**Background**

An operator of small-parts assembly lines builds, runs and repairs its own machines. It needs a slim parallel electric gripper that can stand in rows between fixtures. There is no room for a separate controller. Stopped lines cost more than spare parts, and cables fail most often.

**Goals**

- The opening between the two jaws changes by 26 mm, both jaws moving together.
- 50 N of grip on each jaw, for parts up to 1 kg.
- Full stroke within 0.5 s.
- Jaw positions, approached from the same side, repeat within 0.03 mm.
- Full grip can be held without a time limit in a 40 °C room.
- Each jaw's guide bears 150 N along the gripper's long axis, or 2.5 N m about the line of jaw travel, 2 N m about the thickness direction, or 3 N m about the long axis.
- Maintenance staff can change the cable without opening the drive, and can turn its outlet in four directions.

**Constraints**

- 2,000 a year; a mid-priced product.
- At most 80 mm along the jaw travel with the cable outlet, 32 mm thick, 130 mm tall; at most 550 g.
- 24 V within 10 per cent, 20 W at most. Commands come by RS485 or by two digital inputs and two outputs. The cell's stop circuit cuts the 24 V.
- Dry indoor use, IP40.
- Existing brackets fit the front, back and base with four M3 screws on 20 x 20 mm and two 3 mm pins midway, 20 mm apart. On both narrow sides the columns and pins are 22 mm apart and the rows 20 mm. Patterns on upright faces are centred 40 mm above the base.
- Existing fingers fix to each jaw with one M4 screw midway between two 3 mm pins, 10 mm apart across the jaw travel.

# The design

**What the loads ask for**

Each jaw travels 13 mm. Two jaws at 50 N need 100 N in all from the drive. For a 1 kg part held by friction, 2 x 50 N x 0.2 = 20 N, twice its weight, so the fingers need a friction coefficient of 0.2 if the machine accelerates at 1 g.

At 40 mm above the guide, 50 N of grip is 2 N m about the thickness direction, just what the guide is asked to bear. The harder load is 2.5 N m about the line of travel: a side force of 62.5 N, 40 mm above the guide, in a gripper no more than 32 mm thick. I start there.

**Two lanes in a narrow head**

The jaws could share one lane, end to end. The width limit of 80 mm, less about 15 mm for the cable outlet and 26 mm for the opening, leaves less than 20 mm of slider for each jaw. Side by side, each slider can be 37 mm long, passing the other, so I take two lanes.

A plain slideway is cheaper. But 0.02 mm of clearance over a slider 5.1 mm wide becomes 0.16 mm at a fingertip 40 mm up, against a target of 0.03 mm. Crossed rollers can be preloaded to no clearance. I use 3 mm rollers, eight to a cage, with two cages for each slider.

The two rows of a slider are 5.7 mm apart, so 2.5 N m gives 2,500 / 5.7 = 439 N on each row. Four rollers at 45 degrees share it: 439 / (4 x 0.707) = 155 N each. With the side force and the uneven share along the row I estimate 206 N, and this size allows 216 N. That is thin and must be tested.

A cage is 30.1 mm long and creeps 6.5 mm along its slider, which makes 36.6 mm; hence 37 mm. With the jaws closed, the slider's cage stop and its screw reach 27.4 mm from the centre, so the head is 55 mm wide.

A centre rail, dowelled and screwed to a rib in the head, is the datum of both jaws. Each outer rail is adjustable: three cone-point set screws wedge it against its own jaw's rollers, then four screws from below clamp it. Rails and jaws are 100Cr6, milled soft, induction-hardened to 60 HRC along the raceways and ground. The head is extruded and milled 6061 aluminium, with all its rail seats cut in one clamping.

**Turning the motor's corner**

The motor, reducer and encoder together are 72 mm long. Laid along the jaw travel they would break the 80 mm limit once walls and cable outlet are added, so they stand upright. A left- and right-hand screw would then need a bevel pair. A pinion between two racks turns the corner by itself and ties the jaws together.

The pinion has 16 teeth of module 0.5, a pitch radius of 4 mm. A 22 mm brushless motor gives 23 mN m at 0.7 A. Through 25:1 at 70 per cent efficiency, 23 x 25 x 0.7 / 4 = 100 N, with nothing in hand for friction in the racks and guides. So I take 30:1 and limit the current to 0.66 A, or 21.7 mN m: 21.7 x 30 x 0.7 / 4 = 114 N. A single 5:1 stage would need about five times the current and 25 times the heat, far over 20 W. I buy the motor with its two-stage planetary reducer as one unit.

At 2,500 rpm the jaws move at 35 mm/s. The motor then needs 262 rad/s x 0.033 V s + 0.66 A x 8 ohms = 14 V, well below the lowest supply of 21.6 V.

The racks' side forces cancel only while both jaws bear. If one jaw meets a fixed part first, the peak of 114 N acts on one rack, 121 N with the separating force. On the reducer's shaft alone, its front bearing would take 121 x 18.2 / 5 = 440 N against a rating of 225 N. So I put a 6 x 13 x 5 ball bearing in the head's floor, right under the teeth. It takes 121 x 13.2 / 7 = 228 N of its 440 N, and the front bearing falls to 107 N. The pinion is bonded to the shaft with this bearing in its seat, so that three bearings do not fight.

Pinion and racks overlap fully over 4.2 mm. Tooth bending is 114 / (4.2 x 0.5 x 0.35) = 155 MPa, modest for case-hardened 16MnCr5. Four hardened pins in the channel floor stop the racks at both ends and give the controller its zero.

**Heat and boards beside the motor**

The guide already needs 55 mm of width, so the controller, 72 x 20 mm, stands beside the 22 mm motor. The body is a hollow 6061 extrusion with a chamber on each side. At 2,000 a year a die is justified, since the alternative is milling deep pockets from solid. The bore leaves 3.2 mm of wall in a thickness of 29 mm.

An aluminium motor plate joins the reducer to the head. Its tab carries the controller, and the bridge's heat passes through a soft pad into this tab and on into the head. Holding full grip costs 0.66² x 8 = 3.5 W. I estimate a rise of 54 K in the winding and 18 K in the body, and leave out a thermistor.

A magnet on the motor's rear shaft faces an angle sensor. Force comes from current and position from the rotor, so no cable crosses a moving joint.

**One cable, four directions**

The cable box is square, moulded in PA6-GF30, with a screw at each corner, so it fits four ways round. At the body's foot it would meet a bracket on its side, and its base outlet would break the height. So it starts 57 mm above the base, 7 mm past the bracket's upper screws. The pigtail's socket sits behind it, between the bridge and the board's screws, and the board's layout has to follow. A cable that leaves upward passes the open jaw at 5.5 mm; wide fingers call for another outlet. The cable's moulded strain relief is trapped in its slot. Inside, a nine-way plug meets a socket on a short pigtail. Four screws free the box, the plug is parted, and the drive stays in the body, with only the window behind the box open meanwhile.

**Order of assembly**

1. The centre rail and dust cover go on the head. Each outer rail follows, then its jaw with rack and cages. The preload is set and the rail clamped.
2. The gear motor, with its encoder, is screwed to the motor plate, and the pinion with its bearing goes on with fresh adhesive.
3. With the jaws open against their stops, the pinion enters between the racks and the plate is screwed to the head, where the adhesive cures. The controller goes on the tab.
4. All this drops into the body, the board in its slots. Four M2 screws close the joint.
5. Bottom cover, pigtail, cable and box follow.

For repair, the pigtail is unplugged through the window, then the head lifts out with the whole drive. Gear motor, plate and pinion are changed as one unit, because the bearing on the bonded pinion cannot pass the plate.

**Check against the brief**

- Stroke: met, 26 mm, from a gap of 1 mm to 27 mm.
- Grip: to be tested. The sum gives 114 / 2 = 57 N a jaw at 0.66 A, which leaves 7 N for friction in the racks and guides. One jaw bearing alone gets the whole 114 N, which reaches the guide's 2 N m only 17.5 mm above the rollers. At a fingertip 40 mm up it is 4.6 N m: the guide must be worked out for this, or the current limit lowered wherever one jaw can meet a fixed part.
- Payload of 1 kg: to be tested with the grip; it needs finger friction of 0.2, without reserve at 1 g. The manual must ask for fingers that carry such parts by shape, or have pads with a friction of 0.4.
- Time: met by calculation. 13 / 35 = 0.37 s leaves 0.13 s for the ramps.
- Repeatability: to be tested. Each rack has 0.08 mm of backlash on the pinion, so it can hold only from one side.
- Continuous grip at 40 °C: to be tested; the hot winding's higher resistance adds about 30 per cent to the 3.5 W.
- Guide loads: to be tested; the worst roller has about 5 per cent in hand. Where the head screws pass, only 0.53 mm of outer rail remains behind the groove; the stress there must be worked out before release, and the screws moved if it is too high.
- Cable change: met, by four screws and one plug, with head and bottom cover left on. Four outlets: the box turns on its 22.5 mm square of screws, but only the upward outlet suits both the size limits and a bracket on that side; the other three depend on the buyer's answers, as told below.
- Size: met with the cable leaving upward or toward the base, 70.5 x 29 x 118 mm of the 80 x 32 x 130 mm allowed. Turned to the front or back, the strain relief stands 14 mm past the body and breaks the limit on thickness. At the front or back only 3 mm is left for a 5 mm cable: may it stand out there? Mass: to be checked once the brake is chosen. It is 500 g now, and 12 mm more body for the brake would add 24 g and leave 26 g for the brake itself and the guide seals.
- Power: met. At full speed and 0.66 A the motor takes (8.6 + 5.3) V x 0.66 A = 9 W and the 3.3 V electronics 0.3 W, against 20 W.
- Commands: not shown yet. The cable has two ways each for supply, RS485, inputs and outputs, and one for the screen; the board's layout must serve them, and both kinds of command then be tested.
- IP40: met for motor and boards, where the widest gap, 0.3 mm round the bottom cover, keeps out a 1 mm wire; missed for the guide channel. It is open at its ends, and partly from above beside the jaws. Regular cleaning and greasing are the price. End plates must close its ends. A thin plastic strip on each jaw, bending down behind the end plate as the jaw opens, must cover the rest; its drag has to be tested with the grip. The plates must stand off the rails by the strip's bend, so a trial of the strip comes first. A strain relief that points upward passes the head's end at 2.1 mm by the joint and 2.7 mm by the channel's floor: the plate on that side must stay within this, or the cable must move outward.
- Brackets: met on front, back, base and the plain side, with M3 threads and 3 mm pin holes at the pitches asked. On the cable side the upper screws sit at 50 mm and the box starts at 57 mm, so a bracket may reach 7 mm past them; with a bracket there, the cable can't leave toward the base. The buyer must say how far theirs reach, and whether they need that outlet too.
- Fingers: met, with an M4 thread midway between a 3 mm hole and slot, 10 mm apart. Their screw may pass the jaw's underside by less than 0.5 mm before it meets the dust cover, so the buyer's screw length has to be checked.
- Cost: not costed. The ground guides are the likely burden and must be priced before release.

There is no brake. When the stop circuit cuts the supply, the grip is lost and the part can fall. A power-off brake on the motor, with a hand release, must keep the grip; its hold has to be tested, and it may take the 12 mm of height left.

Not yet in the model below:

- Holding up release: brake, guide seals, the board's layout, the guide's open sums and price, and the buyer's answers on outlets, brackets and finger screws.

design.py (build123d, millimetres) builds the pieces and their assembly, and ends with product, the parts list, where each made piece names the folder of its shop programs. Its other words: bodies: what moves as one, the first standing still; joins: how the copies of a body hold; joints: a tree, each at 0 in the pose drawn; stops: copies that meet at the end of a range; couples: gears, screws, belts and cables; cables: drawn only; order: each copy with the way it comes from, and how far; show: about six seconds of the product at work; stands: false if it is held, hung or bolted down; mounted: what a wall, door or bench holds; planet: wheels on a carrier; carries: the load of its use; yearly: how many are made in a year; spec: the ratings, loads, sizes and flows of such a product; drives: what moves each axis; tools: tool points with their payload; unit: two parts of one bought reducer or screw. Part 1 of 2:

FILE: design.py
"""Slim parallel electric gripper, 26 mm stroke, 50 N a jaw. X is jaw travel, Y thickness, Z runs from base to jaws."""
import functools
import math

from build123d import *


# ---- Envelope
WIDTH, THICK = 55, 29
BODY_H, HEAD_H, JAW_H = 90, 22, 6
CORNER = 1  # chamfer of the four upright edges
RIM_BREAK, SEAM_BREAK, EDGE_BREAK = 0.5, 0.2, 0.3
STROKE, OPEN_GAP = 13, 27  # travel of one jaw; between the open jaws

# ---- Holes
PITCH = {1.6: 0.35, 2: 0.4, 3: 0.5, 4: 0.7}  # metric coarse threads
LEAD_IN = 0.2  # countersink at the mouth of threads and dowel holes
REAM_STOCK, REAM_RUN = 0.2, 0.6  # a reamed hole's pilot is so much smaller, and so much deeper
DRILL_POINT = 118
M2_CLEAR, M3_CLEAR, M16_CLEAR = 2.2, 3.4, 1.8
M2_SEAT, M16_SEAT = 4.4, 3.4  # room for the head of a cap screw
FLAT_SINK = {1.6: 3.6, 2: 4.4}  # ISO 15065 countersinks, in which ISO 7046 heads lie flush
DOWEL_D, DOWEL_PRESS, DOWEL_SLIP = 2.5, 2.48, 2.53  # the pin, the hole that grips it and the hole that it slips into
CUT_PLAY, MOULD_PLAY = 0.3, 0.2  # room for laser-cut edges and for moulded ones

MOUNT_Z, MOUNT_PITCH, SIDE_PITCH = 40, 20, 22
MOUNT_DEEP, BASE_DEEP = 5, 6
LOCATE_D, LOCATE_DEEP, LOCATE_SLOT = 3, 3.2, 3.5

# ---- Body
NECK_W = 14  # passage between the two chambers
CHAMBER_X0, CHAMBER_X1, CHAMBER_W, CHAMBER_R = 13, 24, 17.4, 1.5
GUIDE_X, GUIDE_W, GUIDE_SPAN, GUIDE_MOUTH = 15.6, 2.4, 21, 3.6  # slots for the controller's edges
BORE_D, BORE_FLOOR, BORE_LEAD = 22.6, 11, 0.6  # room for the gear motor
PLATE_ROOM_DEEP = 5  # so far the neck is milled out to the chambers' width, for the motor plate
WINDOW, WINDOW_R, WINDOW_DEEP = 18, 3, 5.5  # behind the cable box
HEAD_SCREW_X, HEAD_SCREW_Y, HEAD_SCREW_DEEP = 8.5, 12.6, 6.5
HEAD_DOWEL_X, HEAD_DOWEL_Y, HEAD_DOWEL_DEEP = 24.5, 11.6, 4
RECESS_RIM, RECESS_CORNER, RECESS_WAIST_L, RECESS_WAIST_W, RECESS_R, RECESS_DEEP = 1, 5.5, 26, 15, 2.5, 1.6  # for the bottom cover
BASE_SCREW_X, BASE_SCREW_Y, BASE_SCREW_DEEP = 19.5, 10.6, 5
COVER_T, COVER_GAP = 1.5, 0.5  # bottom cover and dust cover; between the dust cover and a jaw

# ---- Guide head; heights from its underside
FLOOR, CHANNEL_W = 6, 18
RIB_W, RIB_TOP = 7, 12
RACE_Z = 16.5  # axis of the four roller rows
COVER_Z, REBATE_W = 20, 20  # the dust cover lies on the centre rail, between the head's lips
NOTCH_W, NOTCH_Z = 4.2, 19.5  # level with the outer rails' tops, so that the head screws clamp these too
RAIL_SEAT_Z, RAIL_ROOM = 10, 0.2  # seat of the outer rails; room above and behind them
PINION_ROOM, BEARING_FLOAT = 11, 0.1

# ---- Crossed roller guides, round the standard size 3 cage KBN 3 x 8
ROLLER_D, ROLLER_L, ROLLER_PITCH, ROLLERS = 3, 2.9, 3.3, 8
CAGE_END, CAGE_BAR, CAGE_H, CAGE_T = 3.5, 2.6, 5, 0.4
CAGE_L = (ROLLERS - 1) * ROLLER_PITCH + 2 * CAGE_END
RACE_GAP = 0.6  # between a slider and a rail
VEE_DEEP = ROLLER_D / math.sqrt(2) - RACE_GAP / 2
RELIEF_W = 0.4  # run-out for the grinding wheel at the root of each groove
FUNNEL_OUT, FUNNEL_DEEP = 0.5, VEE_DEEP + 0.4  # a 90 degree cone at each end of a rail's groove leads the rollers in
CENTRE_W, CENTRE_UNDER, CENTRE_TOP = 5.4, RACE_Z - RIB_TOP, COVER_Z - RACE_Z
CENTRE_SCREW_XS, CENTRE_SCREW_SINK, CENTRE_THREAD_DEEP = (-24, -10, 10, 24), 4, 2.6
CENTRE_DOWEL_X, RAIL_DOWEL_L, RAIL_DOWEL_IN = 14.5, 10, 1.6
RAIL_T, RAIL_UNDER, RAIL_TOP = 3.6, RACE_Z - RAIL_SEAT_Z, NOTCH_Z - RACE_Z
RAIL_SCREW_XS, RAIL_SCREW_SINK, RAIL_THREAD_DEEP = (-19.5, -13, 13, 19.5), 2.4, 3  # clear of the motor and its plate
RAIL_SCREW_CLEAR = 2.5  # an outer rail can shift by 0.25 on its screws
KEY_X, KEY_Y, KEY_SLOT_W, KEY_SLOT_H = -24.5, 11.3, 2.6, 2  # a dowel in a cross slot holds an outer rail lengthwise
RAIL_NOTCH_D = 2.5  # where the head screws pass
PRELOAD_XS, PRELOAD_L, PRELOAD_TIP_D, PRELOAD_SUNK = (-14, 0, 14), 3, 0.5, 0.2  # cone-point set screws in the lips, over the rails' backs
PRELOAD_OFFSET, PRELOAD_THREAD_DEEP = 0.5, 4  # their seats lie further out, so that they wedge the rail inward
PRELOAD_SEAT_DEEP = NOTCH_Z - (HEAD_H - PRELOAD_SUNK - PRELOAD_L) + PRELOAD_TIP_D / 2 + PRELOAD_OFFSET
COVER_SCREW_X, COVER_THREAD_DEEP = 6, 2.1

# ---- Jaw; x from its gripping face, z from the roller rows
JAW_L, JAW_W = 13.5, 16
FINGER_PIN_Y = 5  # locating hole and slot beside the M4 finger thread
HEEL_L, RUN_GAP = 4, 0.3
SLIDER_X0, SLIDER_X1, SLIDER_W = -26, 11, 5.1
RIB_GAP = 0.4  # between the head's rib and the slider or its tenon
SLIDER_UNDER, SLIDER_TOP = CENTRE_UNDER - RIB_GAP, CENTRE_TOP - RUN_GAP
SLIDER_IN = CENTRE_W / 2 + RACE_GAP
SLIDER_OUT = SLIDER_IN + SLIDER_W
SLIDER_Y = SLIDER_IN + SLIDER_W / 2
RAIL_FACE = SLIDER_OUT + RACE_GAP
RAIL_BACK = RAIL_FACE + RAIL_T
JAW_UNDER = HEAD_H - RACE_Z
HEEL_UNDER = CENTRE_TOP + RUN_GAP
HEEL_R = 1.5  # the cutter's corner between heel and neck
TENON_L, TENON_H, TENON_SLOT, TENON_PLAY = 4, 0.5, 0.6, 0.05  # driven by the rack
TENON_IN, DATUM_Y, DATUM_H = RIB_W / 2 + RIB_GAP, 7.9, 1.1  # the rack's lip lies in a rebate of the slider
RACK_ON_JAW = (STROKE - OPEN_GAP) / 2  # the rack's middle passes the pinion at half stroke
RACK_SCREW_X, RACK_THREAD_DEEP, RACK_SCREW_SINK = 12.3, 2.3, 2.7
STOP_D, STOP_T, STOP_Z, STOP_THREAD_DEEP = 5.6, 0.6, -1.9, 3  # cage stops, screwed on below the grooves' roots

# ---- Rack and pinion
MODULE, TEETH, SHIFT, PRESSURE, BACKLASH = 0.5, 16, 0.4, 20, 0.04
PITCH_R = MODULE * TEETH / 2
RACK_LINE = PITCH_R + SHIFT * MODULE
RACK_TIP, RACK_BACK = RACK_LINE - MODULE, 8.7
RACK_L, RACK_H, RACK_GAPS, RACK_LIP = 32, 6, 13, 0.9
LIP_RELIEF_W, LIP_RELIEF_DEEP = 1, 0.2  # run-out for the grinding wheel between the rack's seat and its lip
PINION_D, PINION_FACE, PINION_LEAD = 2 * (RACK_LINE + MODULE), 6, 0.4
PINION_BEARING, RING_SHOULDER_D, SHIELD_D, SHIELD_SUNK = (6, 13, 5), 8.2, 11.2, 0.3  # 686 ZZ in the head's floor, right under the teeth
BEARING_GRIP = 0.008  # m5
PINION_HUB_D, PINION_HUB_L = PINION_BEARING[0] + BEARING_GRIP, PINION_BEARING[2]
HUB_RELIEF_W, HUB_RELIEF_D, PINION_MOUTH, BOND_PLAY = 0.7, 5.8, 4.6, 0.06
STOP_PIN_X, STOP_PIN_Y = (RACK_L + STROKE + DOWEL_D) / 2, 6.5  # the rack's ends meet these pins

# ---- Gear motor: 22 mm brushless motor with a two-stage planetary reducer
DRIVE_D, REDUCER_L, MOTOR_L = 22, 26, 36
PILOT_D, PILOT_H, PILOT_PLAY = 12, 2, 0.02
SHAFT_D, SHAFT_L, SHAFT_FLAT = 4, 15, 1.5
DRIVE_PCD, DRIVE_THREAD_DEEP = 17, 4.6
SUN_D, PLANET_D, PLANET_W, PLANET_PIN_D, MESH_PLAY = 3.6, 6.3, 4.6, 2, 0.04  # pitch circles of 12 and 21 teeth, module 0.3: 5.5 a stage, 30 in all
RING_D = SUN_D + 2 * PLANET_D
STAGE_RATIO = 1 + RING_D / SUN_D
CARRIER_D, CARRIER_T, END_FLOAT = 15, 2.3, 0.2
FLANGE_L, ADAPTER_L = 8, 3.6  # front flange and motor adapter of the reducer
OUTPUT_PLANET_Z = -FLANGE_L - CARRIER_T - 2 * END_FLOAT - PLANET_W
INPUT_PLANET_Z = OUTPUT_PLANET_Z - CARRIER_T - END_FLOAT - PLANET_W
OUTPUT_BEARING, OUTPUT_BEARING_ZS = (4, 9, 4), (-2.5, -7.5)  # 684
ROTOR_BEARING, ROTOR_BEARING_ZS = (3, 7, 3), (-3, -MOTOR_L)  # 683
CAN_WALL, BELL_L, STACK_D, STACK_L, COIL_D, MAGNET_D = 0.8, 4, 15.6, 24, 11, 10.2
ROTOR_SHAFT_D, ROTOR_NOSE_D, ROTOR_TAIL = 3, 2, 4.5
REAR_BOSS_D, REAR_BOSS_H, REAR_THREAD_DEEP = 10, 1, 2.8
LEAD_X, LEAD_Y, LEAD_D = -8.6, -3, 0.8  # where the three phase leads leave the motor
WINDING_OHMS, PEAK_AMPS, VOLTS = 8, 0.66, 24  # between two leads; the controller's limit

# ---- Motor plate; z from its top
PLATE_L, PLATE_W, PLATE_T, PLATE_R = 46.6, 13.2, 4, 2
PLATE_D, PLATE_FLARE, PLATE_BLEND = DRIVE_D, 40, 4.5  # round middle, the angle at which it leaves the bar, and the blend between
PLATE_SCREW_X, PLATE_SCREW_DEEP = 19, 7
PLATE_DOWEL_X, PLATE_DOWEL_Y, PLATE_DOWEL_DEEP = 20.8, 4, 2.6
TAB_IN, TAB_W, TAB_SEAT_L, TAB_L = 11.4, 12, 15, 28  # carries the controller and takes its heat
TAB_STEP = 1  # a shoulder that squares the controller by its upper edge

# ---- Encoder
HUB_D, HUB_L = 8, 5.5
ENCODER_MAGNET_D, ENCODER_MAGNET_H = 6, 2.5
SPACER_H, SPACER_T, SPACER_D, SPACER_BORE, SPACER_R, SPACER_EAR_D = 9, 1.8, 14.4, 10.1, 8.3, 4.6
LEG_D, POST_D, PEG_D, PEG_H = 4.2, 3, 1.4, 1.4
ENCODER_D, ENCODER_T, ENCODER_FLAT = 21, 1, 7

# ---- Controller; x from its lower edge
BOARD_L, BOARD_W, BOARD_T, BOARD_R, BOARD_Z = 72, 20, 1.6, 1, 10
BOARD_BACK = GUIDE_X - BOARD_T / 2
BOARD_HOLE_X, BOARD_HOLE_Y = 68.5, 4
BRIDGE_X = 58.5  # the three-phase bridge, over the thermal pad
PAD_L, PAD_W, PAD_T, PAD_GAP = 10, 9, 1, 0.8
FOIL_L, FOIL_W, FOIL_T = 51, 16.6, 0.25
TAB_SEAT, TAB_PAD, TAB_STEP_L = BOARD_BACK, BOARD_BACK - PAD_GAP, BODY_H - BOARD_Z - BOARD_L

# ---- Connectors (Molex PicoBlade, JST GH and SH): ways, pitch, socket length, thickness and depth
CABLE_CONNECTOR = (9, 1.25, 14.2, 4.4, 5)
PIGTAIL_CONNECTOR = (9, 1.25, 14.5, 4.25, 4.05)
MOTOR_CONNECTOR = (3, 1, 5, 2.9, 4.25)
ENCODER_CONNECTOR = (6, 1, 8, 2.9, 4.25)
SOCKET_WALL, SOCKET_FLOOR, PLUG_OUT, PLUG_GRIP, KEY_W, KEY_H = 0.6, 1, 2.2, 0.04, 1.2, 0.3
PIGTAIL_SOCKET_X, MOTOR_SOCKET_Y, ENCODER_SOCKET_Y, SOCKET_SETBACK = 64, -4.9, 3.5, 0.6
CABLE_SOCKET_OUT, CABLE_SOCKET_Z = 8.5, 66.6  # it hangs on the pigtail, in the cable box, and comes out with it

# ---- Cable box; z from its rim
BOX, BOX_DEEP, BOX_R, BOX_Z = 27, 15.5, 2, 70.5  # above a bracket on the same side
BOX_WALL, BOX_DRAFT = 2, 0.75
BOX_SCREW_PITCH, BOX_SEAT, BOX_SCREW_DEEP = 22.5, 12, 4.7
BOX_NOTCH, CAP_INSET, BOSS_WALL = (BOX - BOX_SCREW_PITCH + M2_SEAT) / 2, 0.3, 1.3
BOX_RIB_T, BOX_RIB_OUT = 1.2, 1.2  # three ribs enter the body's window

# ---- Strain relief; z from the top of the cable box
CABLE_D, CABLE_X, CABLE_TOP = 5, 7.5, 114
RELIEF_L, RELIEF_BASE_D, RELIEF_TIP_D, SLEEVE_D = 15, 12, 9, 6.6
SLOTS, SLOT_Z, SLOT_PITCH, SLOT_H, WEB_W = 5, 2.3, 2.5, 1.2, 1.6
RELIEF_NECK_D, RELIEF_NECK_H, COLLAR_D, COLLAR_H = 7.6, 2.3, 10.4, 1.4

# ---- Wires
CORE_D, CORE_RING, JACKET_OUT = 0.9, 1.4, 0.8  # eight cores of 26 AWG and the screen's sleeved drain wire; the jacket ends past the strain relief
LOOP_R = 3  # the pigtail's slack, for plugging in and for the other three outlet directions
SIGNAL_D, SIGNAL_BEND = 0.6, 4  # 30 AWG to the encoder

ON_BASE = (Align.CENTER, Align.CENTER, Align.MIN)
ON_TOP = (Align.CENTER, Align.CENTER, Align.MAX)
CUT = Mode.SUBTRACT


# ---- Hole patterns

def grid(x, y):
    return [(sx * x, sy * y) for sx, sy in ((1, 1), (-1, 1), (-1, -1), (1, -1))]


def diagonal(x, y):
    return [(x, y), (-x, -y)]


HEAD_SCREWS = grid(HEAD_SCREW_X, HEAD_SCREW_Y)
HEAD_DOWELS = diagonal(HEAD_DOWEL_X, HEAD_DOWEL_Y)
GUIDE_MOUTHS = grid(GUIDE_X, GUIDE_SPAN / 2 - GUIDE_W / 2)
BASE_SCREWS = grid(BASE_SCREW_X, BASE_SCREW_Y)
BOX_SCREWS = grid(BOX_SCREW_PITCH / 2, BOX_SCREW_PITCH / 2)
STOP_PINS = grid(STOP_PIN_X, STOP_PIN_Y)
DRIVE_SCREWS = grid(DRIVE_PCD / math.sqrt(8), DRIVE_PCD / math.sqrt(8))
PLATE_SCREWS = diagonal(PLATE_SCREW_X, 0)
PLATE_DOWELS = diagonal(PLATE_DOWEL_X, PLATE_DOWEL_Y)
COVER_SCREWS = diagonal(COVER_SCREW_X, 0)
CENTRE_SCREWS = [(x, 0) for x in CENTRE_SCREW_XS]
CENTRE_DOWELS = diagonal(CENTRE_DOWEL_X, 0)
RAIL_SCREWS = [(x, way * (RAIL_FACE + RAIL_T / 2)) for way in (1, -1) for x in RAIL_SCREW_XS]
RAIL_KEYS = diagonal(KEY_X, KEY_Y)
PRELOAD_SCREWS = [(x, way * RAIL_BACK) for way in (1, -1) for x in PRELOAD_XS]
RACK_SCREWS = [(-RACK_SCREW_X, SLIDER_Y), (RACK_SCREW_X, SLIDER_Y)]
ENCODER_SCREWS = diagonal(0, SPACER_R)
BOARD_SCREWS = [(BOARD_HOLE_X, -BOARD_HOLE_Y), (BOARD_HOLE_X, BOARD_HOLE_Y)]

# The five mounting faces, each with the distance between its columns and the depth of its threads.
FRONT = Plane((0, -THICK / 2, MOUNT_Z), x_dir=(1, 0, 0), z_dir=(0, -1, 0))
REAR = Plane((0, THICK / 2, MOUNT_Z), x_dir=(1, 0, 0), z_dir=(0, 1, 0))
RIGHT = Plane((WIDTH / 2, 0, MOUNT_Z), x_dir=(0, 1, 0), z_dir=(1, 0, 0))
LEFT = Plane((-WIDTH / 2, 0, MOUNT_Z), x_dir=(0, 1, 0), z_dir=(-1, 0, 0))
BASE = Plane((0, 0, 0), x_dir=(0, 1, 0), z_dir=(0, 0, -1))
MOUNTS = [(FRONT, MOUNT_PITCH, MOUNT_DEEP),
          (REAR, MOUNT_PITCH, MOUNT_DEEP), (RIGHT, SIDE_PITCH, MOUNT_DEEP), (LEFT, SIDE_PITCH, MOUNT_DEEP), (BASE, MOUNT_PITCH, BASE_DEEP)]
BOX_FACE = Plane((-WIDTH / 2, 0, BOX_Z), x_dir=(0, -1, 0), z_dir=(-1, 0, 0))
BOARD_FACE = Plane((-BOARD_BACK, 0, BOARD_Z), x_dir=(0, 0, 1), z_dir=(-1, 0, 0))


# ---- Hole features: each enters at z = 0 and runs toward -z

def turned(points):
    """A solid of revolution about z from a half section of (radius, z)."""
    with BuildPart() as solid:
        with BuildSketch(Plane.XZ):
            Polygon(*points, align=None)
        revolve(axis=Axis.Z)
    return solid.part


def point_length(d):
    return d / 2 / math.tan(math.radians(DRILL_POINT / 2))


def core_depth(d, deep):
    """How far the tap drill goes at its full size under a thread of this depth."""
    return deep + 1.75 * PITCH[d]


@functools.cache
def stepped_hole(d, deep, pilot, pilot_deep):
    return turned([(0, 0), (d / 2 + LEAD_IN, 0), (d / 2, -LEAD_IN), (d / 2, -deep), (pilot / 2, -deep), (pilot / 2, -pilot_deep),
                   (0, -pilot_deep - point_length(pilot))])


def tapped_hole(d, deep):
    return stepped_hole(d, deep, d - PITCH[d], core_depth(d, deep))


def reamed_hole(d, deep):
    return stepped_hole(d, deep, round(d - REAM_STOCK, 1), deep + REAM_RUN)


@functools.cache
def through_hole(d, deep, mouth=None):
    """Countersunk at 90 degrees to the diameter of its mouth."""
    mouth = mouth or d + 2 * LEAD_IN
    return turned([(0, 0), (mouth / 2, 0), (d / 2, (d - mouth) / 2), (d / 2, -deep), (0, -deep)])


def underside(z=0):
    """A face that looks down, with x as in the piece and y the other way."""
    return Plane((0, 0, z), x_dir=(1, 0, 0), z_dir=(0, 0, -1))


def from_below(points, z=0):
    return [Location((x, y, z), (180, 0, 0)) for x, y in points]


# ---- Outlines: corners as (x, y, radius), anticlockwise

def four_ways(quarter):
    """A whole outline from its first quadrant."""
    half = quarter + [(-x, y, r) for x, y, r in reversed(quarter)]
    return half + [(-x, -y, r) for x, y, r in half]


def outer_outline(extra=0):
    x, y = WIDTH / 2 + extra, THICK / 2 + extra
    return four_ways([(x, y - CORNER, 0), (x - CORNER, y, 0)])


def cavity_outline():
    side, near, far = CHAMBER_W / 2, GUIDE_X - GUIDE_W / 2, GUIDE_X + GUIDE_W / 2
    return four_ways([(CHAMBER_X1, side, CHAMBER_R), (far, side, 0.4), (far, GUIDE_SPAN / 2, 0.4), (near, GUIDE_SPAN / 2, 0.4), (near, side, 0.4),
                      (CHAMBER_X0, side, 0.8), (CHAMBER_X0, NECK_W / 2, 0.8)])


def mouth_outline():
    """Both chambers and the milled neck between them, at the body's top."""
    return four_ways([(CHAMBER_X1, CHAMBER_W / 2, CHAMBER_R)])


def recess_outline(play=0):
    x, y, waist = WIDTH / 2 - RECESS_RIM - play, THICK / 2 - RECESS_RIM - play, RECESS_WAIST_L / 2 + play
    corner, r = RECESS_CORNER - play * (2 - math.sqrt(2)), RECESS_R - play
    return four_ways([(x, y - corner, r), (x - corner, y, r), (waist, y, r), (waist, RECESS_WAIST_W / 2 - play, RECESS_R + play)])


def channel_outline(stock=0):
    """The head's channel in (y, z), with stock left on all its faces."""
    half = [(RIB_W / 2 + stock, RIB_TOP + stock, 0), (RIB_W / 2 + stock, FLOOR + stock, 0), (CHANNEL_W / 2 - stock, FLOOR + stock, 0),
            (CHANNEL_W / 2 - stock, HEAD_H + stock, 0)]
    return [(-y, z, r) for y, z, r in reversed(half)] + half


def dust_cover_outline():
    """Two opposite corners are cut away, for the necks and heels of the jaws."""
    x, y, shut = WIDTH / 2 - CUT_PLAY, REBATE_W / 2 - CUT_PLAY, OPEN_GAP / 2 - STROKE - COVER_GAP
    heel, inner, r = shut + JAW_L - HEEL_L, SLIDER_IN - COVER_GAP, COVER_GAP
    half = [(x, -y, r), (x, -COVER_GAP, r), (heel, -COVER_GAP, r), (heel, inner, HEEL_R), (shut, inner, r), (shut, y, r)]
    return half + [(-a, -b, r) for a, b, r in half]


def plate_outline():
    x, y, flare = PLATE_L / 2, PLATE_W / 2, math.radians(PLATE_FLARE)
    apex = PLATE_D / 2 / math.cos(flare)
    blend = (apex - y) / math.tan(flare)
    half = [(x, y, PLATE_R), (blend, y, PLATE_BLEND), (0, apex, PLATE_D / 2), (-blend, y, PLATE_BLEND), (-x, y, PLATE_R)]
    return half + [(-a, -b, r) for a, b, r in half]


def box_cross(half, notch, r):
    """A square of the cable box less its four screw corners."""
    return four_ways([(half, half - notch, r), (half - notch, half - notch, M2_SEAT / 2), (half - notch, half, r)])


def outline(corners):
    with BuildSketch() as sketch:
        Polygon(*[(x, y) for x, y, _ in corners], align=None)
        for r in sorted({r for _, _, r in corners if r}):
            fillet([v for v in sketch.vertices() if any(r == c[2] and math.dist((v.X, v.Y), c[:2]) < 1e-6 for c in corners)], r)
    return sketch.sketch


def raceway(face, way):
    """Section, in (y, z), of a 90 degree groove with its relief, in a face at y; way points into the metal."""
    root, land = face + way * VEE_DEEP, RELIEF_W / 2
    corners = [(face, -VEE_DEEP), (root - way * land, -land), (root, -land), (root, land), (root - way * land, land), (face, VEE_DEEP)]
    with BuildSketch() as sketch:
        Polygon(*corners[::way], align=None)
    return sketch.sketch


def funnels(face, way):
    """The cones at both ends of a rail's groove, in a face at y; way points into the metal."""
    return [Location((end * (WIDTH / 2 + FUNNEL_OUT), face, 0), (90 * way, 0, 0)) for end in (1, -1)]


@functools.cache
def spot(deep):
    """What a 90 degree spot drill leaves."""
    return turned([(0, 0), (deep, 0), (0, -deep)])


# ---- Housing

def make_body():
    with BuildPart() as body:
        extrude(outline(outer_outline()), BODY_H)
        chamfer(body.edges().group_by(Axis.Z)[0], RIM_BREAK)
        chamfer(body.edges().group_by(Axis.Z)[-1], SEAM_BREAK)
        extrude(outline(cavity_outline()), BODY_H, mode=CUT)
        extrude(outline(recess_outline()), RECESS_DEEP, mode=CUT)
        with BuildSketch(Plane.XY.offset(BODY_H)):
            add(outline(mouth_outline()))
        extrude(amount=-PLATE_ROOM_DEEP, mode=CUT)
        with BuildSketch(Plane.XY.offset(BODY_H - BORE_LEAD)):  # lead-in for the controller's parts
            add(outline(mouth_outline()))
        extrude(amount=BORE_LEAD, taper=-45, mode=CUT)
        with Locations((0, 0, BODY_H)):
            add(through_hole(BORE_D, BODY_H - BORE_FLOOR, BORE_D + 2 * BORE_LEAD), mode=CUT)
            with Locations(*GUIDE_MOUTHS):
                Cone(0, GUIDE_MOUTH / 2, GUIDE_MOUTH / 2, align=ON_TOP, mode=CUT)
            with Locations(*HEAD_SCREWS):
                add(tapped_hole(2, HEAD_SCREW_DEEP), mode=CUT)
            with Locations(*HEAD_DOWELS):
                add(reamed_hole(DOWEL_PRESS, HEAD_DOWEL_DEEP), mode=CUT)
        with Locations(*from_below(BASE_SCREWS, RECESS_DEEP)):
            add(tapped_hole(2, BASE_SCREW_DEEP), mode=CUT)
        for face, columns, deep in MOUNTS:
            with Locations(face):
                with Locations(*grid(columns / 2, MOUNT_PITCH / 2)):
                    add(tapped_hole(3, deep), mode=CUT)
                with Locations((-columns / 2, 0)):
                    add(reamed_hole(LOCATE_D, LOCATE_DEEP), mode=CUT)
            with BuildSketch(face), Locations((columns / 2, 0)):
                SlotOverall(LOCATE_SLOT, LOCATE_D)
            extrude(amount=-LOCATE_DEEP, mode=CUT)
        with BuildSketch(BOX_FACE):
            RectangleRounded(WINDOW, WINDOW, WINDOW_R)
        extrude(amount=-WINDOW_DEEP, mode=CUT)
        with Locations(BOX_FACE), Locations(*BOX_SCREWS):
            add(tapped_hole(2, BOX_SCREW_DEEP), mode=CUT)
    return body.part


def make_bottom_cover():
    with BuildPart() as cover:
        extrude(outline(recess_outline(CUT_PLAY)), COVER_T)
        with Locations(*from_below(BASE_SCREWS)):
            add(through_hole(M2_CLEAR, COVER_T, FLAT_SINK[2]), mode=CUT)
    return cover.part


def make_guide_head():
    with BuildPart() as head:
        extrude(outline(outer_outline()), HEAD_H)
        chamfer(head.edges().group_by(Axis.Z)[0], SEAM_BREAK)
        chamfer(head.edges().group_by(Axis.Z)[-1], RIM_BREAK)
        with BuildSketch(Plane.YZ):
            add(outline(channel_outline()))
            with Locations((0, NOTCH_Z)):
                Rectangle(REBATE_W, HEAD_H - NOTCH_Z, align=(Align.CENTER, Align.MIN))
            with Locations(*[(way * (RAIL_FACE + RAIL_BACK + RAIL_ROOM) / 2, RAIL_SEAT_Z) for way in (1, -1)]):  # grooves for the outer rails
                Rectangle(RAIL_T + RAIL_ROOM, NOTCH_Z - RAIL_SEAT_Z + RAIL_ROOM, align=(Align.CENTER, Align.MIN))
        extrude(amount=WIDTH / 2, both=True, mode=CUT)
        with Locations((-HEAD_SCREW_X, 0, NOTCH_Z), (HEAD_SCREW_X, 0, NOTCH_Z)):  # seats of the head screws, through both lips
            Box(NOTCH_W, THICK, HEAD_H - NOTCH_Z, align=ON_BASE, mode=CUT)
        with Locations((0, 0, HEAD_H)), Locations(*PRELOAD_SCREWS):
            add(tapped_hole(2, PRELOAD_THREAD_DEEP), mode=CUT)
        with Locations(underside()):
            Cylinder(PINION_ROOM / 2, RIB_TOP, align=ON_TOP, mode=CUT)
            add(through_hole(PINION_BEARING[1], PINION_BEARING[2] + BEARING_FLOAT, PINION_BEARING[1] + 2 * EDGE_BREAK), mode=CUT)  # H7
            with Locations(*HEAD_SCREWS):
                add(through_hole(M2_CLEAR, NOTCH_Z), mode=CUT)
            for screws, sink in ((CENTRE_SCREWS, CENTRE_SCREW_SINK), (RAIL_SCREWS, RAIL_SCREW_SINK)):
                with Locations(*screws):
                    Cylinder(M2_SEAT / 2, sink, align=ON_TOP, mode=CUT)
                    Cylinder(RAIL_SCREW_CLEAR / 2, RIB_TOP, align=ON_TOP, mode=CUT)
            with Locations(*PLATE_SCREWS):
                add(tapped_hole(3, PLATE_SCREW_DEEP), mode=CUT)
        for pins, deep in ((STOP_PINS, FLOOR), (RAIL_KEYS, RAIL_SEAT_Z), (CENTRE_DOWELS, RIB_TOP)):
            with Locations(*from_below(pins)):
                add(through_hole(DOWEL_PRESS, deep), mode=CUT)
        with Locations(*from_below(HEAD_DOWELS)):
            add(reamed_hole(DOWEL_SLIP, HEAD_DOWEL_DEEP + RIM_BREAK), mode=CUT)
        with Locations(*from_below(PLATE_DOWELS)):
            add(reamed_hole(DOWEL_SLIP, PLATE_DOWEL_DEEP), mode=CUT)
    return head.part


def make_dust_cover():
    with BuildPart() as cover:
        extrude(outline(dust_cover_outline()), COVER_T)
        with Locations((0, 0, COVER_T)), Locations(*COVER_SCREWS):
            add(through_hole(M16_CLEAR, COVER_T, FLAT_SINK[1.6]), mode=CUT)
    return cover.part


# ---- Guides, jaws and racks; z from the roller rows

def make_centre_rail():
    """The datum of both guides: dowelled and screwed to the head's rib."""
    with BuildPart() as rail:
        with Locations((0, 0, -CENTRE_UNDER)):
            Box(WIDTH, CENTRE_W, CENTRE_UNDER + CENTRE_TOP, align=ON_BASE)
        chamfer(rail.edges().filter_by(Axis.Z), EDGE_BREAK)
        with BuildSketch(Plane.YZ):
            add(raceway(CENTRE_W / 2, -1))
            add(raceway(-CENTRE_W / 2, 1))
        extrude(amount=WIDTH / 2, both=True, mode=CUT)
        with Locations(*funnels(CENTRE_W / 2, -1), *funnels(-CENTRE_W / 2, 1)):
            add(spot(FUNNEL_DEEP), mode=CUT)
        with Locations(*from_below(CENTRE_SCREWS, -CENTRE_UNDER)):
            add(tapped_hole(2, CENTRE_THREAD_DEEP), mode=CUT)
        with Locations(*from_below(CENTRE_DOWELS, -CENTRE_UNDER)):
            add(reamed_hole(DOWEL_SLIP, RAIL_DOWEL_IN + LEAD_IN), mode=CUT)
        with Locations((0, 0, CENTRE_TOP)), Locations(*COVER_SCREWS):
            add(tapped_hole(1.6, COVER_THREAD_DEEP), mode=CUT)
    return rail.part


def make_outer_rail():
    """Three cone points wedge it against its own jaw's rollers; then four screws from below clamp it to its seat. y from its face."""
    with BuildPart() as rail:
        with Locations((0, RAIL_T / 2, -RAIL_UNDER)):
            Box(WIDTH, RAIL_T, RAIL_UNDER + RAIL_TOP, align=ON_BASE)
        chamfer(rail.edges().filter_by(Axis.X, reverse=True), EDGE_BREAK)
        with BuildSketch(Plane.YZ):
            add(raceway(0, 1))
        extrude(amount=WIDTH / 2, both=True, mode=CUT)
        with Locations(*funnels(0, 1)):
            add(spot(FUNNEL_DEEP), mode=CUT)
        with Locations(*[(x, HEAD_SCREW_Y - RAIL_FACE, RAIL_TOP) for x in (-HEAD_SCREW_X, HEAD_SCREW_X)]):
            Cylinder(RAIL_NOTCH_D / 2, RAIL_UNDER + RAIL_TOP, align=ON_TOP, mode=CUT)
        with Locations(*[(x, RAIL_T + PRELOAD_OFFSET, RAIL_TOP) for x in PRELOAD_XS]):
            add(spot(PRELOAD_SEAT_DEEP), mode=CUT)
        with Locations(*from_below([(x, RAIL_T / 2) for x in RAIL_SCREW_XS], -RAIL_UNDER)):
            add(tapped_hole(2, RAIL_THREAD_DEEP), mode=CUT)
        with Locations((KEY_X, RAIL_T / 2, -RAIL_UNDER)):
            Box(KEY_SLOT_W, RAIL_T, KEY_SLOT_H, align=ON_BASE, mode=CUT)
    return rail.part


def neck_outline():
    """The neck and its heel, in plan."""
    heel, side, tip = JAW_L - HEEL_L, JAW_W / 2, JAW_L - EDGE_BREAK
    return [(EDGE_BREAK, side, 0), (0, side - EDGE_BREAK, 0), (0, SLIDER_IN, 0), (heel, SLIDER_IN, HEEL_R), (heel, 0, 0), (JAW_L, 0, 0),
            (JAW_L, side - EDGE_BREAK, 0), (tip, side, 0)]


def block_outline():
    """The finger block, in plan."""
    half = [(JAW_L - EDGE_BREAK, -JAW_W / 2, 0), (JAW_L, EDGE_BREAK - JAW_W / 2, 0), (JAW_L, JAW_W / 2 - EDGE_BREAK, 0), (JAW_L - EDGE_BREAK, JAW_W / 2, 0)]
    return half + [(JAW_L - x, -y, r) for x, y, r in half]


def make_jaw():
    """Finger block, neck and slider in one piece."""
    with BuildPart() as jaw:
        with BuildSketch(Plane.XY.offset(JAW_UNDER)):
            add(outline(block_outline()))
        extrude(amount=JAW_H)
        chamfer(jaw.edges().group_by(Axis.Z)[-1], SEAM_BREAK)
        with BuildSketch(Plane.XY.offset(HEEL_UNDER)):
            add(outline(neck_outline()))
        extrude(amount=JAW_UNDER - HEEL_UNDER)
        with BuildSketch(Plane.XY.offset(SLIDER_TOP)):
            add(outline(neck_outline()))
            with Locations((0, SLIDER_IN)):
                Rectangle(SLIDER_X1, SLIDER_W, align=(Align.MIN, Align.MIN), mode=Mode.INTERSECT)
        extrude(amount=HEEL_UNDER - SLIDER_TOP)
        with Locations((SLIDER_X0, SLIDER_IN, -SLIDER_UNDER)):
            Box(SLIDER_X1 - SLIDER_X0, SLIDER_W, SLIDER_UNDER + SLIDER_TOP, align=Align.MIN)
        with Locations((SLIDER_X0, DATUM_Y, -SLIDER_UNDER)):
            Box(SLIDER_X1 - SLIDER_X0, SLIDER_OUT - DATUM_Y, DATUM_H, align=Align.MIN, mode=CUT)
        with Locations((RACK_ON_JAW, (TENON_IN + DATUM_Y) / 2, -SLIDER_UNDER)):
            Box(TENON_L - TENON_PLAY, DATUM_Y - TENON_IN, TENON_H, align=ON_TOP)
        with BuildSketch(Plane.YZ.offset(SLIDER_X0)):
            add(raceway(SLIDER_IN, 1))
            add(raceway(SLIDER_OUT, -1))
        extrude(amount=SLIDER_X1 - SLIDER_X0, mode=CUT)
        with Locations(*from_below([(RACK_ON_JAW + x, y) for x, y in RACK_SCREWS], -SLIDER_UNDER)):
            add(tapped_hole(1.6, RACK_THREAD_DEEP), mode=CUT)
        with Locations(Location((SLIDER_X0, SLIDER_Y, STOP_Z), (0, -90, 0)), Location((SLIDER_X1, SLIDER_Y, STOP_Z), (0, 90, 0))):
            add(tapped_hole(1.6, STOP_THREAD_DEEP), mode=CUT)
        top = Plane((JAW_L / 2, 0, JAW_UNDER + JAW_H))
        with Locations(top):
            add(through_hole(4, JAW_H), mode=CUT)
            with Locations((0, -FINGER_PIN_Y)):
                add(reamed_hole(LOCATE_D, LOCATE_DEEP), mode=CUT)
        with BuildSketch(top), Locations((0, FINGER_PIN_Y)):
            SlotOverall(LOCATE_SLOT, LOCATE_D, rotation=90)
        extrude(amount=-LOCATE_DEEP, mode=CUT)
    return jaw.part


def make_rack():
    """Its top lies on z = 0, and y is measured from the pinion's axis."""
    slope, half = math.tan(math.radians(PRESSURE)), math.pi * MODULE / 4 + BACKLASH / 2
    root, mouth = half - 1.25 * MODULE * slope, half + MODULE * slope
    with BuildPart() as rack:
        with BuildSketch(Plane.YZ):
            Polygon((RACK_TIP, -RACK_H), (RACK_BACK, -RACK_H), (RACK_BACK, RACK_LIP), (DATUM_Y, RACK_LIP), (DATUM_Y, 0), (RACK_TIP, 0), align=None)
            with Locations((DATUM_Y, 0)):
                Rectangle(LIP_RELIEF_W, LIP_RELIEF_DEEP, align=Align.MAX, mode=CUT)
        extrude(amount=RACK_L / 2, both=True)
        with Locations((0, SLIDER_Y, -TENON_SLOT)):  # slot for the jaw's tenon
            Box(TENON_L, 2 * SLIDER_W, RACK_LIP + TENON_SLOT, align=ON_BASE, mode=CUT)
        with BuildSketch(Plane.XY.offset(-RACK_H)), GridLocations(math.pi * MODULE, 0, RACK_GAPS, 1):
            Polygon((-mouth, RACK_TIP), (mouth, RACK_TIP), (root, RACK_LINE + 1.25 * MODULE), (-root, RACK_LINE + 1.25 * MODULE), align=None)
        extrude(amount=RACK_H, mode=CUT)
        with Locations(*from_below(RACK_SCREWS, -RACK_H)):
            Cylinder(M16_SEAT / 2, RACK_SCREW_SINK, align=ON_TOP, mode=CUT)
            Cylinder(M16_CLEAR / 2, RACK_H, align=ON_TOP, mode=CUT)
    return rack.part


def make_cage_stop():
    """Round, so that it clears the rails however its screw turns it."""
    with BuildPart() as stop:
        with BuildSketch():
            Circle(STOP_D / 2)
            Circle(M16_CLEAR / 2, mode=CUT)
        extrude(amount=STOP_T)
    return stop.part


def make_roller_cage():
    """Each roller lies at right angles to the next."""
    with BuildPart() as cage:
        Box(CAGE_L, CAGE_T, CAGE_H)
        Box(CAGE_L, CAGE_BAR, CAGE_BAR, rotation=(45, 0, 0))
        with Locations(*[Location(((k - (ROLLERS - 1) / 2) * ROLLER_PITCH, 0, 0), (45 + 90 * (k % 2), 0, 0)) for k in range(ROLLERS)]):
            Cylinder(ROLLER_D / 2, ROLLER_L)
    return cage.part


# ---- Drive

def tooth_outline():
    """One involute tooth of the pinion, on the x axis."""
    pressure = math.radians(PRESSURE)
    base, root, tip = PITCH_R * math.cos(pressure), RACK_LINE - 1.25 * MODULE, PINION_D / 2
    involute = lambda a: math.tan(a) - a
    at_base = (math.pi * MODULE / 2 + 2 * SHIFT * MODULE * math.tan(pressure) - BACKLASH) / (2 * PITCH_R) + involute(pressure)
    flank = [(r, at_base - involute(math.acos(base / r))) for r in (base + (tip - base) * (k / 5) ** 1.5 for k in range(6))]
    left = [(r * math.cos(a), r * math.sin(a)) for r, a in flank]
    right = [(x, -y) for x, y in left]
    foot = 0.9 * root
    with BuildSketch() as tooth:
        with BuildLine():
            Spline(*right)
            ThreePointArc(right[-1], (tip, 0), left[-1])
            Spline(*left)
            Polyline(left[0], (foot, left[0][1]), (foot, right[0][1]), right[0])
        make_face()
    return tooth.sketch


def make_pinion():
    length, bore = PINION_HUB_L + PINION_FACE, (SHAFT_D + BOND_PLAY) / 2
    hub, neck = PINION_HUB_D / 2, PINION_HUB_L - HUB_RELIEF_W
    with BuildPart() as pinion:
        with BuildSketch(Plane.XY.offset(PINION_HUB_L)):
            Circle(RACK_LINE - 1.25 * MODULE)
            with PolarLocations(0, TEETH):
                add(tooth_outline())
        extrude(amount=PINION_FACE)
        add(turned([(0, 0), (hub - EDGE_BREAK, 0), (hub, EDGE_BREAK), (hub, neck), (HUB_RELIEF_D / 2, neck), (HUB_RELIEF_D / 2, PINION_HUB_L), (0, PINION_HUB_L)]))
        add(turned([(PINION_D / 2 - PINION_LEAD, length), (PINION_D / 2 + PINION_LEAD, length - 2 * PINION_LEAD), (PINION_D / 2 + PINION_LEAD, length)]), mode=CUT)
        with BuildSketch():  # D-shaped bore for the reducer's shaft
            Circle(bore)
            with Locations((SHAFT_FLAT + BOND_PLAY / 2, 0)):
                Rectangle(SHAFT_D, SHAFT_D, align=(Align.MIN, Align.CENTER), mode=CUT)
        extrude(amount=length, mode=CUT)
        Cone(PINION_MOUTH / 2, 0, PINION_MOUTH / 2, align=ON_BASE, mode=CUT)
    return pinion.part


def make_pinion_bearing_inner():
    return ring(RING_SHOULDER_D, PINION_BEARING[0], PINION_BEARING[2])


def make_pinion_bearing_outer():
    """With its balls and shields."""
    inner, shield, outer, width = RING_SHOULDER_D / 2 + MESH_PLAY, SHIELD_D / 2, PINION_BEARING[1] / 2, PINION_BEARING[2]
    return turned([(inner, SHIELD_SUNK), (shield, SHIELD_SUNK), (shield, 0), (outer, 0), (outer, width), (shield, width), (shield, width - SHIELD_SUNK),
                   (inner, width - SHIELD_SUNK)])


def make_motor_plate():
    with BuildPart() as plate:
        extrude(outline(plate_outline()), -PLATE_T)
        with BuildSketch(Plane.XZ):
            Polygon((-TAB_IN, -PLATE_T), (-TAB_SEAT - TAB_STEP, -PLATE_T), (-TAB_SEAT - TAB_STEP, -TAB_STEP_L), (-TAB_SEAT, -TAB_STEP_L), (-TAB_SEAT, -TAB_SEAT_L),
                    (-TAB_PAD, -TAB_SEAT_L), (-TAB_PAD, -TAB_L), (-TAB_IN, -TAB_L), align=None)
        extrude(amount=TAB_W / 2, both=True)
        with Locations(underside(-PLATE_T)):
            add(through_hole(PILOT_D, PLATE_T, PILOT_D + 2 * EDGE_BREAK), mode=CUT)
        with Locations(*DRIVE_SCREWS):
            add(through_hole(M2_CLEAR, PLATE_T, FLAT_SINK[2]), mode=CUT)
        with Locations(*PLATE_SCREWS):
            add(through_hole(M3_CLEAR, PLATE_T), mode=CUT)
        with Locations(*PLATE_DOWELS):
            add(through_hole(DOWEL_PRESS, PLATE_T), mode=CUT)
        with Locations(*[Location((-TAB_SEAT, y, BOARD_Z + x - BODY_H), (0, -90, 0)) for x, y in BOARD_SCREWS]):
            add(through_hole(2, TAB_SEAT - TAB_IN), mode=CUT)
    return plate.part


def make_reducer_housing():
    """Front flange, ring gear and motor adapter; the front face lies on z = 0."""
    outer, pilot, seat, ring = DRIVE_D / 2, (PILOT_D - PILOT_PLAY) / 2, OUTPUT_BEARING[1] / 2, RING_D / 2
    front, rear = OUTPUT_BEARING_ZS[0], OUTPUT_BEARING_ZS[1] + OUTPUT_BEARING[2]
    with BuildPart() as housing:
        add(turned([(seat, PILOT_H), (pilot - EDGE_BREAK, PILOT_H), (pilot, PILOT_H - EDGE_BREAK), (pilot, 0), (outer - EDGE_BREAK, 0), (outer, -EDGE_BREAK),
                    (outer, -REDUCER_L), (SUN_D, -REDUCER_L), (SUN_D, ADAPTER_L - REDUCER_L - END_FLOAT), (ring, ADAPTER_L - REDUCER_L - END_FLOAT), (ring, -FLANGE_L),
                    (seat, -FLANGE_L), (seat, rear), (seat - RIM_BREAK, rear), (seat - RIM_BREAK, front), (seat, front)]))
        with Locations(*DRIVE_SCREWS):
            Cylinder(1, DRIVE_THREAD_DEEP, align=ON_TOP, mode=CUT)
    return housing.part


def make_reducer_shaft():
    """The output carrier with its planet pins and its shaft."""
    flat_z = SHAFT_L - PINION_HUB_L - PINION_FACE - RIM_BREAK  # the flat runs on past the pinion
    with BuildPart() as shaft:
        with Locations((0, 0, -FLANGE_L - END_FLOAT)):
            Cylinder(SHAFT_D / 2, SHAFT_L + FLANGE_L + END_FLOAT, align=ON_BASE)
            chamfer(shaft.edges().group_by(Axis.Z)[-1], PINION_LEAD)
            Cylinder(CARRIER_D / 2, CARRIER_T, align=ON_TOP)
        with Locations((0, 0, OUTPUT_PLANET_Z)), PolarLocations((SUN_D + PLANET_D) / 2, 3):
            Cylinder(PLANET_PIN_D / 2, PLANET_W + END_FLOAT, align=ON_BASE)
        with Locations((SHAFT_FLAT, 0, flat_z)):
            Box(SHAFT_D, SHAFT_D, SHAFT_L, align=(Align.MIN, Align.CENTER, Align.MIN), mode=CUT)
    return shaft.part


def make_reducer_carrier():
    """The first carrier with its planet pins and the second sun."""
    with BuildPart() as carrier:
        with Locations((0, 0, OUTPUT_PLANET_Z - END_FLOAT)):
            Cylinder(SUN_D / 2, PLANET_W + END_FLOAT, align=ON_BASE)
            Cylinder(CARRIER_D / 2, CARRIER_T - END_FLOAT, align=ON_TOP)
        with Locations((0, 0, INPUT_PLANET_Z)), PolarLocations((SUN_D + PLANET_D) / 2, 3):
            Cylinder(PLANET_PIN_D / 2, PLANET_W + END_FLOAT, align=ON_BASE)
    return carrier.part


def ring(outer, inner, height):
    with BuildPart() as part:
        with BuildSketch():
            Circle(outer / 2)
            Circle(inner / 2, mode=CUT)
        extrude(amount=height)
    return part.part


def make_reducer_planet():
    return ring(PLANET_D - 2 * MESH_PLAY, PLANET_PIN_D, PLANET_W)


def make_reducer_sun():
    return ring(SUN_D, ROTOR_NOSE_D, PLANET_W)


def inner_ring(bore, outside, width):
    return ring(bore + (outside - bore) / 3, bore, width)


def outer_ring(bore, outside, width):
    """With its balls and shields."""
    return ring(outside, bore + (outside - bore) / 3 + 2 * MESH_PLAY, width)


def make_output_bearing_inner():
    return inner_ring(*OUTPUT_BEARING)


def make_output_bearing_outer():
    return outer_ring(*OUTPUT_BEARING)


def make_rotor_bearing_inner():
    return inner_ring(*ROTOR_BEARING)


def make_rotor_bearing_outer():
    return outer_ring(*ROTOR_BEARING)

def make_motor_housing():
    """Can and end bells; the front face lies on z = 0."""
    outer, seat, boss = DRIVE_D / 2, ROTOR_BEARING[1] / 2, (REAR_BOSS_D - 2 * MESH_PLAY) / 2
    with BuildPart() as housing:
        add(turned([(seat, 0), (outer, 0), (outer, EDGE_BREAK - MOTOR_L), (outer - EDGE_BREAK, -MOTOR_L), (boss, -MOTOR_L), (boss, LEAD_IN - MOTOR_L - REAR_BOSS_H),
                    (boss - LEAD_IN, -MOTOR_L - REAR_BOSS_H), (seat - RIM_BREAK, -MOTOR_L - REAR_BOSS_H), (seat - RIM_BREAK, -MOTOR_L), (seat, -MOTOR_L),
                    (seat, BELL_L - MOTOR_L), (outer - CAN_WALL, BELL_L - MOTOR_L), (outer - CAN_WALL, -BELL_L), (seat, -BELL_L)]))
        with Locations((0, 0, -MOTOR_L)), Locations(*ENCODER_SCREWS):
            Cylinder(0.8, REAR_THREAD_DEEP, align=ON_BASE, mode=CUT)
        with BuildSketch(Plane.XY.offset(-MOTOR_L)), Locations((LEAD_X, LEAD_Y)):
            SlotCenterToCenter(2 * MOTOR_CONNECTOR[1], LEAD_D + LEAD_IN, rotation=90)
        extrude(amount=BELL_L, mode=CUT)
    return housing.part


def make_motor_stator():
    return ring(DRIVE_D - 2 * CAN_WALL, STACK_D, STACK_L)


def make_motor_winding():
    return ring(STACK_D, COIL_D, STACK_L + 2)


def make_motor_rotor():
    with BuildPart() as rotor:
        with Locations((0, 0, -MOTOR_L - ROTOR_TAIL)):
            Cylinder(ROTOR_SHAFT_D / 2, MOTOR_L + ROTOR_TAIL + INPUT_PLANET_Z + REDUCER_L, align=ON_BASE)
            chamfer(rotor.edges().group_by(Axis.Z)[0], EDGE_BREAK)
        Cylinder(ROTOR_NOSE_D / 2, INPUT_PLANET_Z + REDUCER_L + PLANET_W, align=ON_BASE)
        with Locations((0, 0, -MOTOR_L / 2)):
            Cylinder(MAGNET_D / 2, STACK_L)
    return rotor.part


# ---- Encoder

def make_magnet_hub():
    """The magnet's pocket opens at z = 0."""
    outer, pocket, bore = HUB_D / 2, (ENCODER_MAGNET_D + BOND_PLAY) / 2, (ROTOR_SHAFT_D + BOND_PLAY / 2) / 2
    return turned([(pocket + LEAD_IN, 0), (outer - LEAD_IN, 0), (outer, LEAD_IN), (outer, HUB_L - LEAD_IN), (outer - LEAD_IN, HUB_L), (bore + EDGE_BREAK, HUB_L),
                   (bore, HUB_L - EDGE_BREAK), (bore, ENCODER_MAGNET_H), (pocket, ENCODER_MAGNET_H), (pocket, LEAD_IN)])


def make_encoder_magnet():
    with BuildPart() as magnet:
        Cylinder(ENCODER_MAGNET_D / 2, ENCODER_MAGNET_H, align=ON_BASE)
        chamfer(magnet.edges().filter_by(GeomType.CIRCLE), LEAD_IN)
    return magnet.part


def make_encoder_spacer():
    """Its flange lies on the motor's rear face at z = 0, centred by the boss there; the legs point to +z."""
    with BuildPart() as spacer:
        with BuildSketch():
            Circle(SPACER_D / 2)
            SlotCenterToCenter(2 * SPACER_R, SPACER_EAR_D, rotation=90)
            SlotCenterPoint((SPACER_R / 2, 0), (SPACER_R, 0), SPACER_EAR_D)
        extrude(amount=SPACER_T)
        with BuildSketch(Plane.XY.offset(SPACER_T)):
            with Locations(*ENCODER_SCREWS):
                Circle(LEG_D / 2)
            with Locations((SPACER_R, 0)):
                Circle(POST_D / 2)
        extrude(amount=SPACER_H - SPACER_T, taper=1)
        with Locations((SPACER_R, 0, SPACER_H)):
            Cone(PEG_D / 2, (PEG_D - MOULD_PLAY) / 2, PEG_H, align=ON_BASE)
        with Locations(underside()):
            add(through_hole(SPACER_BORE, SPACER_T, SPACER_BORE + 2 * EDGE_BREAK), mode=CUT)
        with Locations(*ENCODER_SCREWS):
            Cylinder(M16_CLEAR / 2, SPACER_H, align=ON_BASE, mode=CUT)
    return spacer.part


def make_encoder_board():
    with BuildPart() as board:
        with BuildSketch():
            Circle(ENCODER_D / 2)
            with Locations((-ENCODER_FLAT, 0)):  # the motor's leads pass here
                Rectangle(ENCODER_D, ENCODER_D, align=(Align.MAX, Align.CENTER), mode=CUT)
            with Locations(*ENCODER_SCREWS):
                Circle(M16_CLEAR / 2, mode=CUT)
            with Locations((SPACER_R, 0)):
                Circle((PEG_D + MOULD_PLAY) / 2, mode=CUT)
        extrude(amount=ENCODER_T)
    return board.part


# ---- Controller

def make_controller_board():
    with BuildPart() as board:
        with BuildSketch():
            with Locations((BOARD_L / 2, 0)):
                RectangleRounded(BOARD_L, BOARD_W, BOARD_R)
            with Locations(*BOARD_SCREWS):
                Circle(M2_CLEAR / 2, mode=CUT)
        extrude(amount=BOARD_T)
    return board.part


def make_insulating_sheet():
    """It covers the controller's back, from its lower edge up to the motor plate's tab."""
    with BuildPart() as sheet:
        with BuildSketch():
            RectangleRounded(FOIL_L, FOIL_W, BOARD_R)
        extrude(amount=FOIL_T)
    return sheet.part


def make_thermal_pad():
    with BuildPart() as pad:
        with BuildSketch():
            RectangleRounded(PAD_L, PAD_W, BOARD_R)
        extrude(amount=PAD_T)
    return pad.part


def socket(ways, pitch, length, thick, deep):
    """It stands on z = 0 and opens toward +z; a keyway in one wall polarises the plug."""
    with BuildPart() as shell:
        Box(length, thick, deep, align=ON_BASE)
        with Locations((0, 0, SOCKET_FLOOR)):
            Box(length - 2 * SOCKET_WALL, thick - 2 * SOCKET_WALL, deep, align=ON_BASE, mode=CUT)
            with Locations((0, thick / 2 - SOCKET_WALL)):
                Box(KEY_W, 2 * KEY_H, deep, align=ON_BASE, mode=CUT)
    return shell.part


def plug(ways, pitch, length, thick, deep):
    """As it sits in its socket."""
    with BuildPart() as shell:
        with Locations((0, 0, SOCKET_FLOOR)):
            Box(length - 2 * SOCKET_WALL, thick - 2 * SOCKET_WALL + PLUG_GRIP, deep - SOCKET_FLOOR, align=ON_BASE)
            with Locations((0, thick / 2 - SOCKET_WALL)):
                Box(KEY_W, 2 * KEY_H, deep - SOCKET_FLOOR, align=ON_BASE)
        nose = shell.faces().sort_by(Axis.Z)[0].edges().filter_by(Axis.Y).group_by(Axis.X)
        chamfer(nose[0] + nose[-1], EDGE_BREAK)
        with Locations((0, 0, deep)):
            Box(length - SOCKET_WALL, thick - SOCKET_WALL, PLUG_OUT, align=ON_BASE)
        with Locations((0, 0, deep + PLUG_OUT)), GridLocations(pitch, 0, ways, 1):
            Cylinder(0.42 * pitch, PLUG_OUT / 2, align=ON_TOP, mode=CUT)
    return shell.part


def make_pigtail_socket():
    return socket(*PIGTAIL_CONNECTOR)


def make_pigtail_plug():
    return plug(*PIGTAIL_CONNECTOR)


def make_cable_socket():
    """Crimped on the pigtail's wires."""
    ways, pitch = CABLE_CONNECTOR[:2]
    with BuildPart() as shell:
        add(socket(*CABLE_CONNECTOR))
        with GridLocations(pitch, 0, ways, 1):
            Cylinder(0.42 * pitch, SOCKET_FLOOR / 2, align=ON_BASE, mode=CUT)
    return shell.part


def make_cable_plug():
    return plug(*CABLE_CONNECTOR)


def make_motor_socket():
    return socket(*MOTOR_CONNECTOR)


def make_motor_plug():
    return plug(*MOTOR_CONNECTOR)


def make_encoder_socket():
    return socket(*ENCODER_CONNECTOR)


def make_encoder_plug():
    return plug(*ENCODER_CONNECTOR)


# ---- Cable outlet

def box_skin():
    with BuildPart() as skin:
        with BuildSketch():
            RectangleRounded(BOX, BOX, BOX_R)
        extrude(amount=BOX_SEAT, taper=BOX_DRAFT)
        with BuildSketch(Plane.XY.offset(BOX_SEAT)):
            add(outline(box_cross(BOX / 2 - CAP_INSET, BOX_NOTCH - CAP_INSET, RIM_BREAK)))
        extrude(amount=BOX_DEEP - BOX_SEAT, taper=2 * BOX_DRAFT)
        chamfer(skin.edges().group_by(Axis.Z)[-1], EDGE_BREAK)
    return skin.part


def make_cable_box():
    """Square, so that the cable can leave in any of four directions; here it leaves toward +y."""
    lean, ceiling, reach = math.tan(math.radians(BOX_DRAFT)), BOX_DEEP - BOX_WALL, WINDOW / 2 - MOULD_PLAY
    with BuildPart() as box:
        add(box_skin())
        extrude(outline(box_cross(BOX / 2 - BOX_WALL, BOX_NOTCH + BOSS_WALL - BOX_WALL, 1)), ceiling, taper=BOX_DRAFT, mode=CUT)
        with Locations(*BOX_SCREWS):
            Cone(M2_CLEAR / 2 + BOX_SEAT * lean, M2_CLEAR / 2, BOX_SEAT, align=ON_BASE, mode=CUT)
        with BuildSketch(Plane.XZ.offset(-BOX / 2)):  # slot for the strain relief's neck
            half = (RELIEF_NECK_D + MOULD_PLAY) / 2
            with Locations((0, CABLE_X)):
                Circle(half)
            Polygon((-half - CABLE_X * lean, 0), (half + CABLE_X * lean, 0), (half, CABLE_X), (-half, CABLE_X), align=None)
        extrude(amount=2 * BOX_WALL, mode=CUT)
        with BuildSketch(Plane.XY.offset(ceiling)), PolarLocations(reach - BOX_RIB_T, 3, 180, 270):
            Rectangle(BOX / 2 - BOX_WALL / 2 - reach + BOX_RIB_T, BOX_RIB_T + 2 * ceiling * lean, align=(Align.MIN, Align.CENTER))
        extrude(amount=-ceiling, taper=BOX_DRAFT)
        with BuildSketch(), PolarLocations(reach, 3, 180, 270):
            Rectangle(BOX_RIB_T - ceiling * lean, BOX_RIB_T, align=(Align.MAX, Align.CENTER))
        extrude(amount=-BOX_RIB_OUT, taper=3)
    return box.part


def make_strain_relief():
    """Moulded onto the cable's jacket; its collar passes a pull to the cable box."""
    with BuildPart() as relief:
        Cone(RELIEF_BASE_D / 2, RELIEF_TIP_D / 2, RELIEF_L, align=ON_BASE)
        for row in range(SLOTS):  # the webs of each row stand at right angles to the last
            with BuildSketch(Plane.XY.offset(SLOT_Z + row * SLOT_PITCH - SLOT_H / 2)):
                Circle(RELIEF_BASE_D / 2)
                Circle(SLEEVE_D / 2, mode=CUT)
                Rectangle(WEB_W, RELIEF_BASE_D + 1, rotation=90 * row, mode=CUT)
            extrude(amount=SLOT_H, mode=CUT)
        with BuildSketch():  # neck, with a tongue that fills the box's slot
            Circle(RELIEF_NECK_D / 2)
            Rectangle(CABLE_X, RELIEF_NECK_D, align=(Align.MIN, Align.CENTER))
        extrude(amount=-RELIEF_NECK_H)
        with Locations((0, 0, -RELIEF_NECK_H)):
            Cylinder(COLLAR_D / 2, COLLAR_H, align=ON_TOP)
        Cylinder(CABLE_D / 2, 2 * RELIEF_L, mode=CUT)
    return relief.part
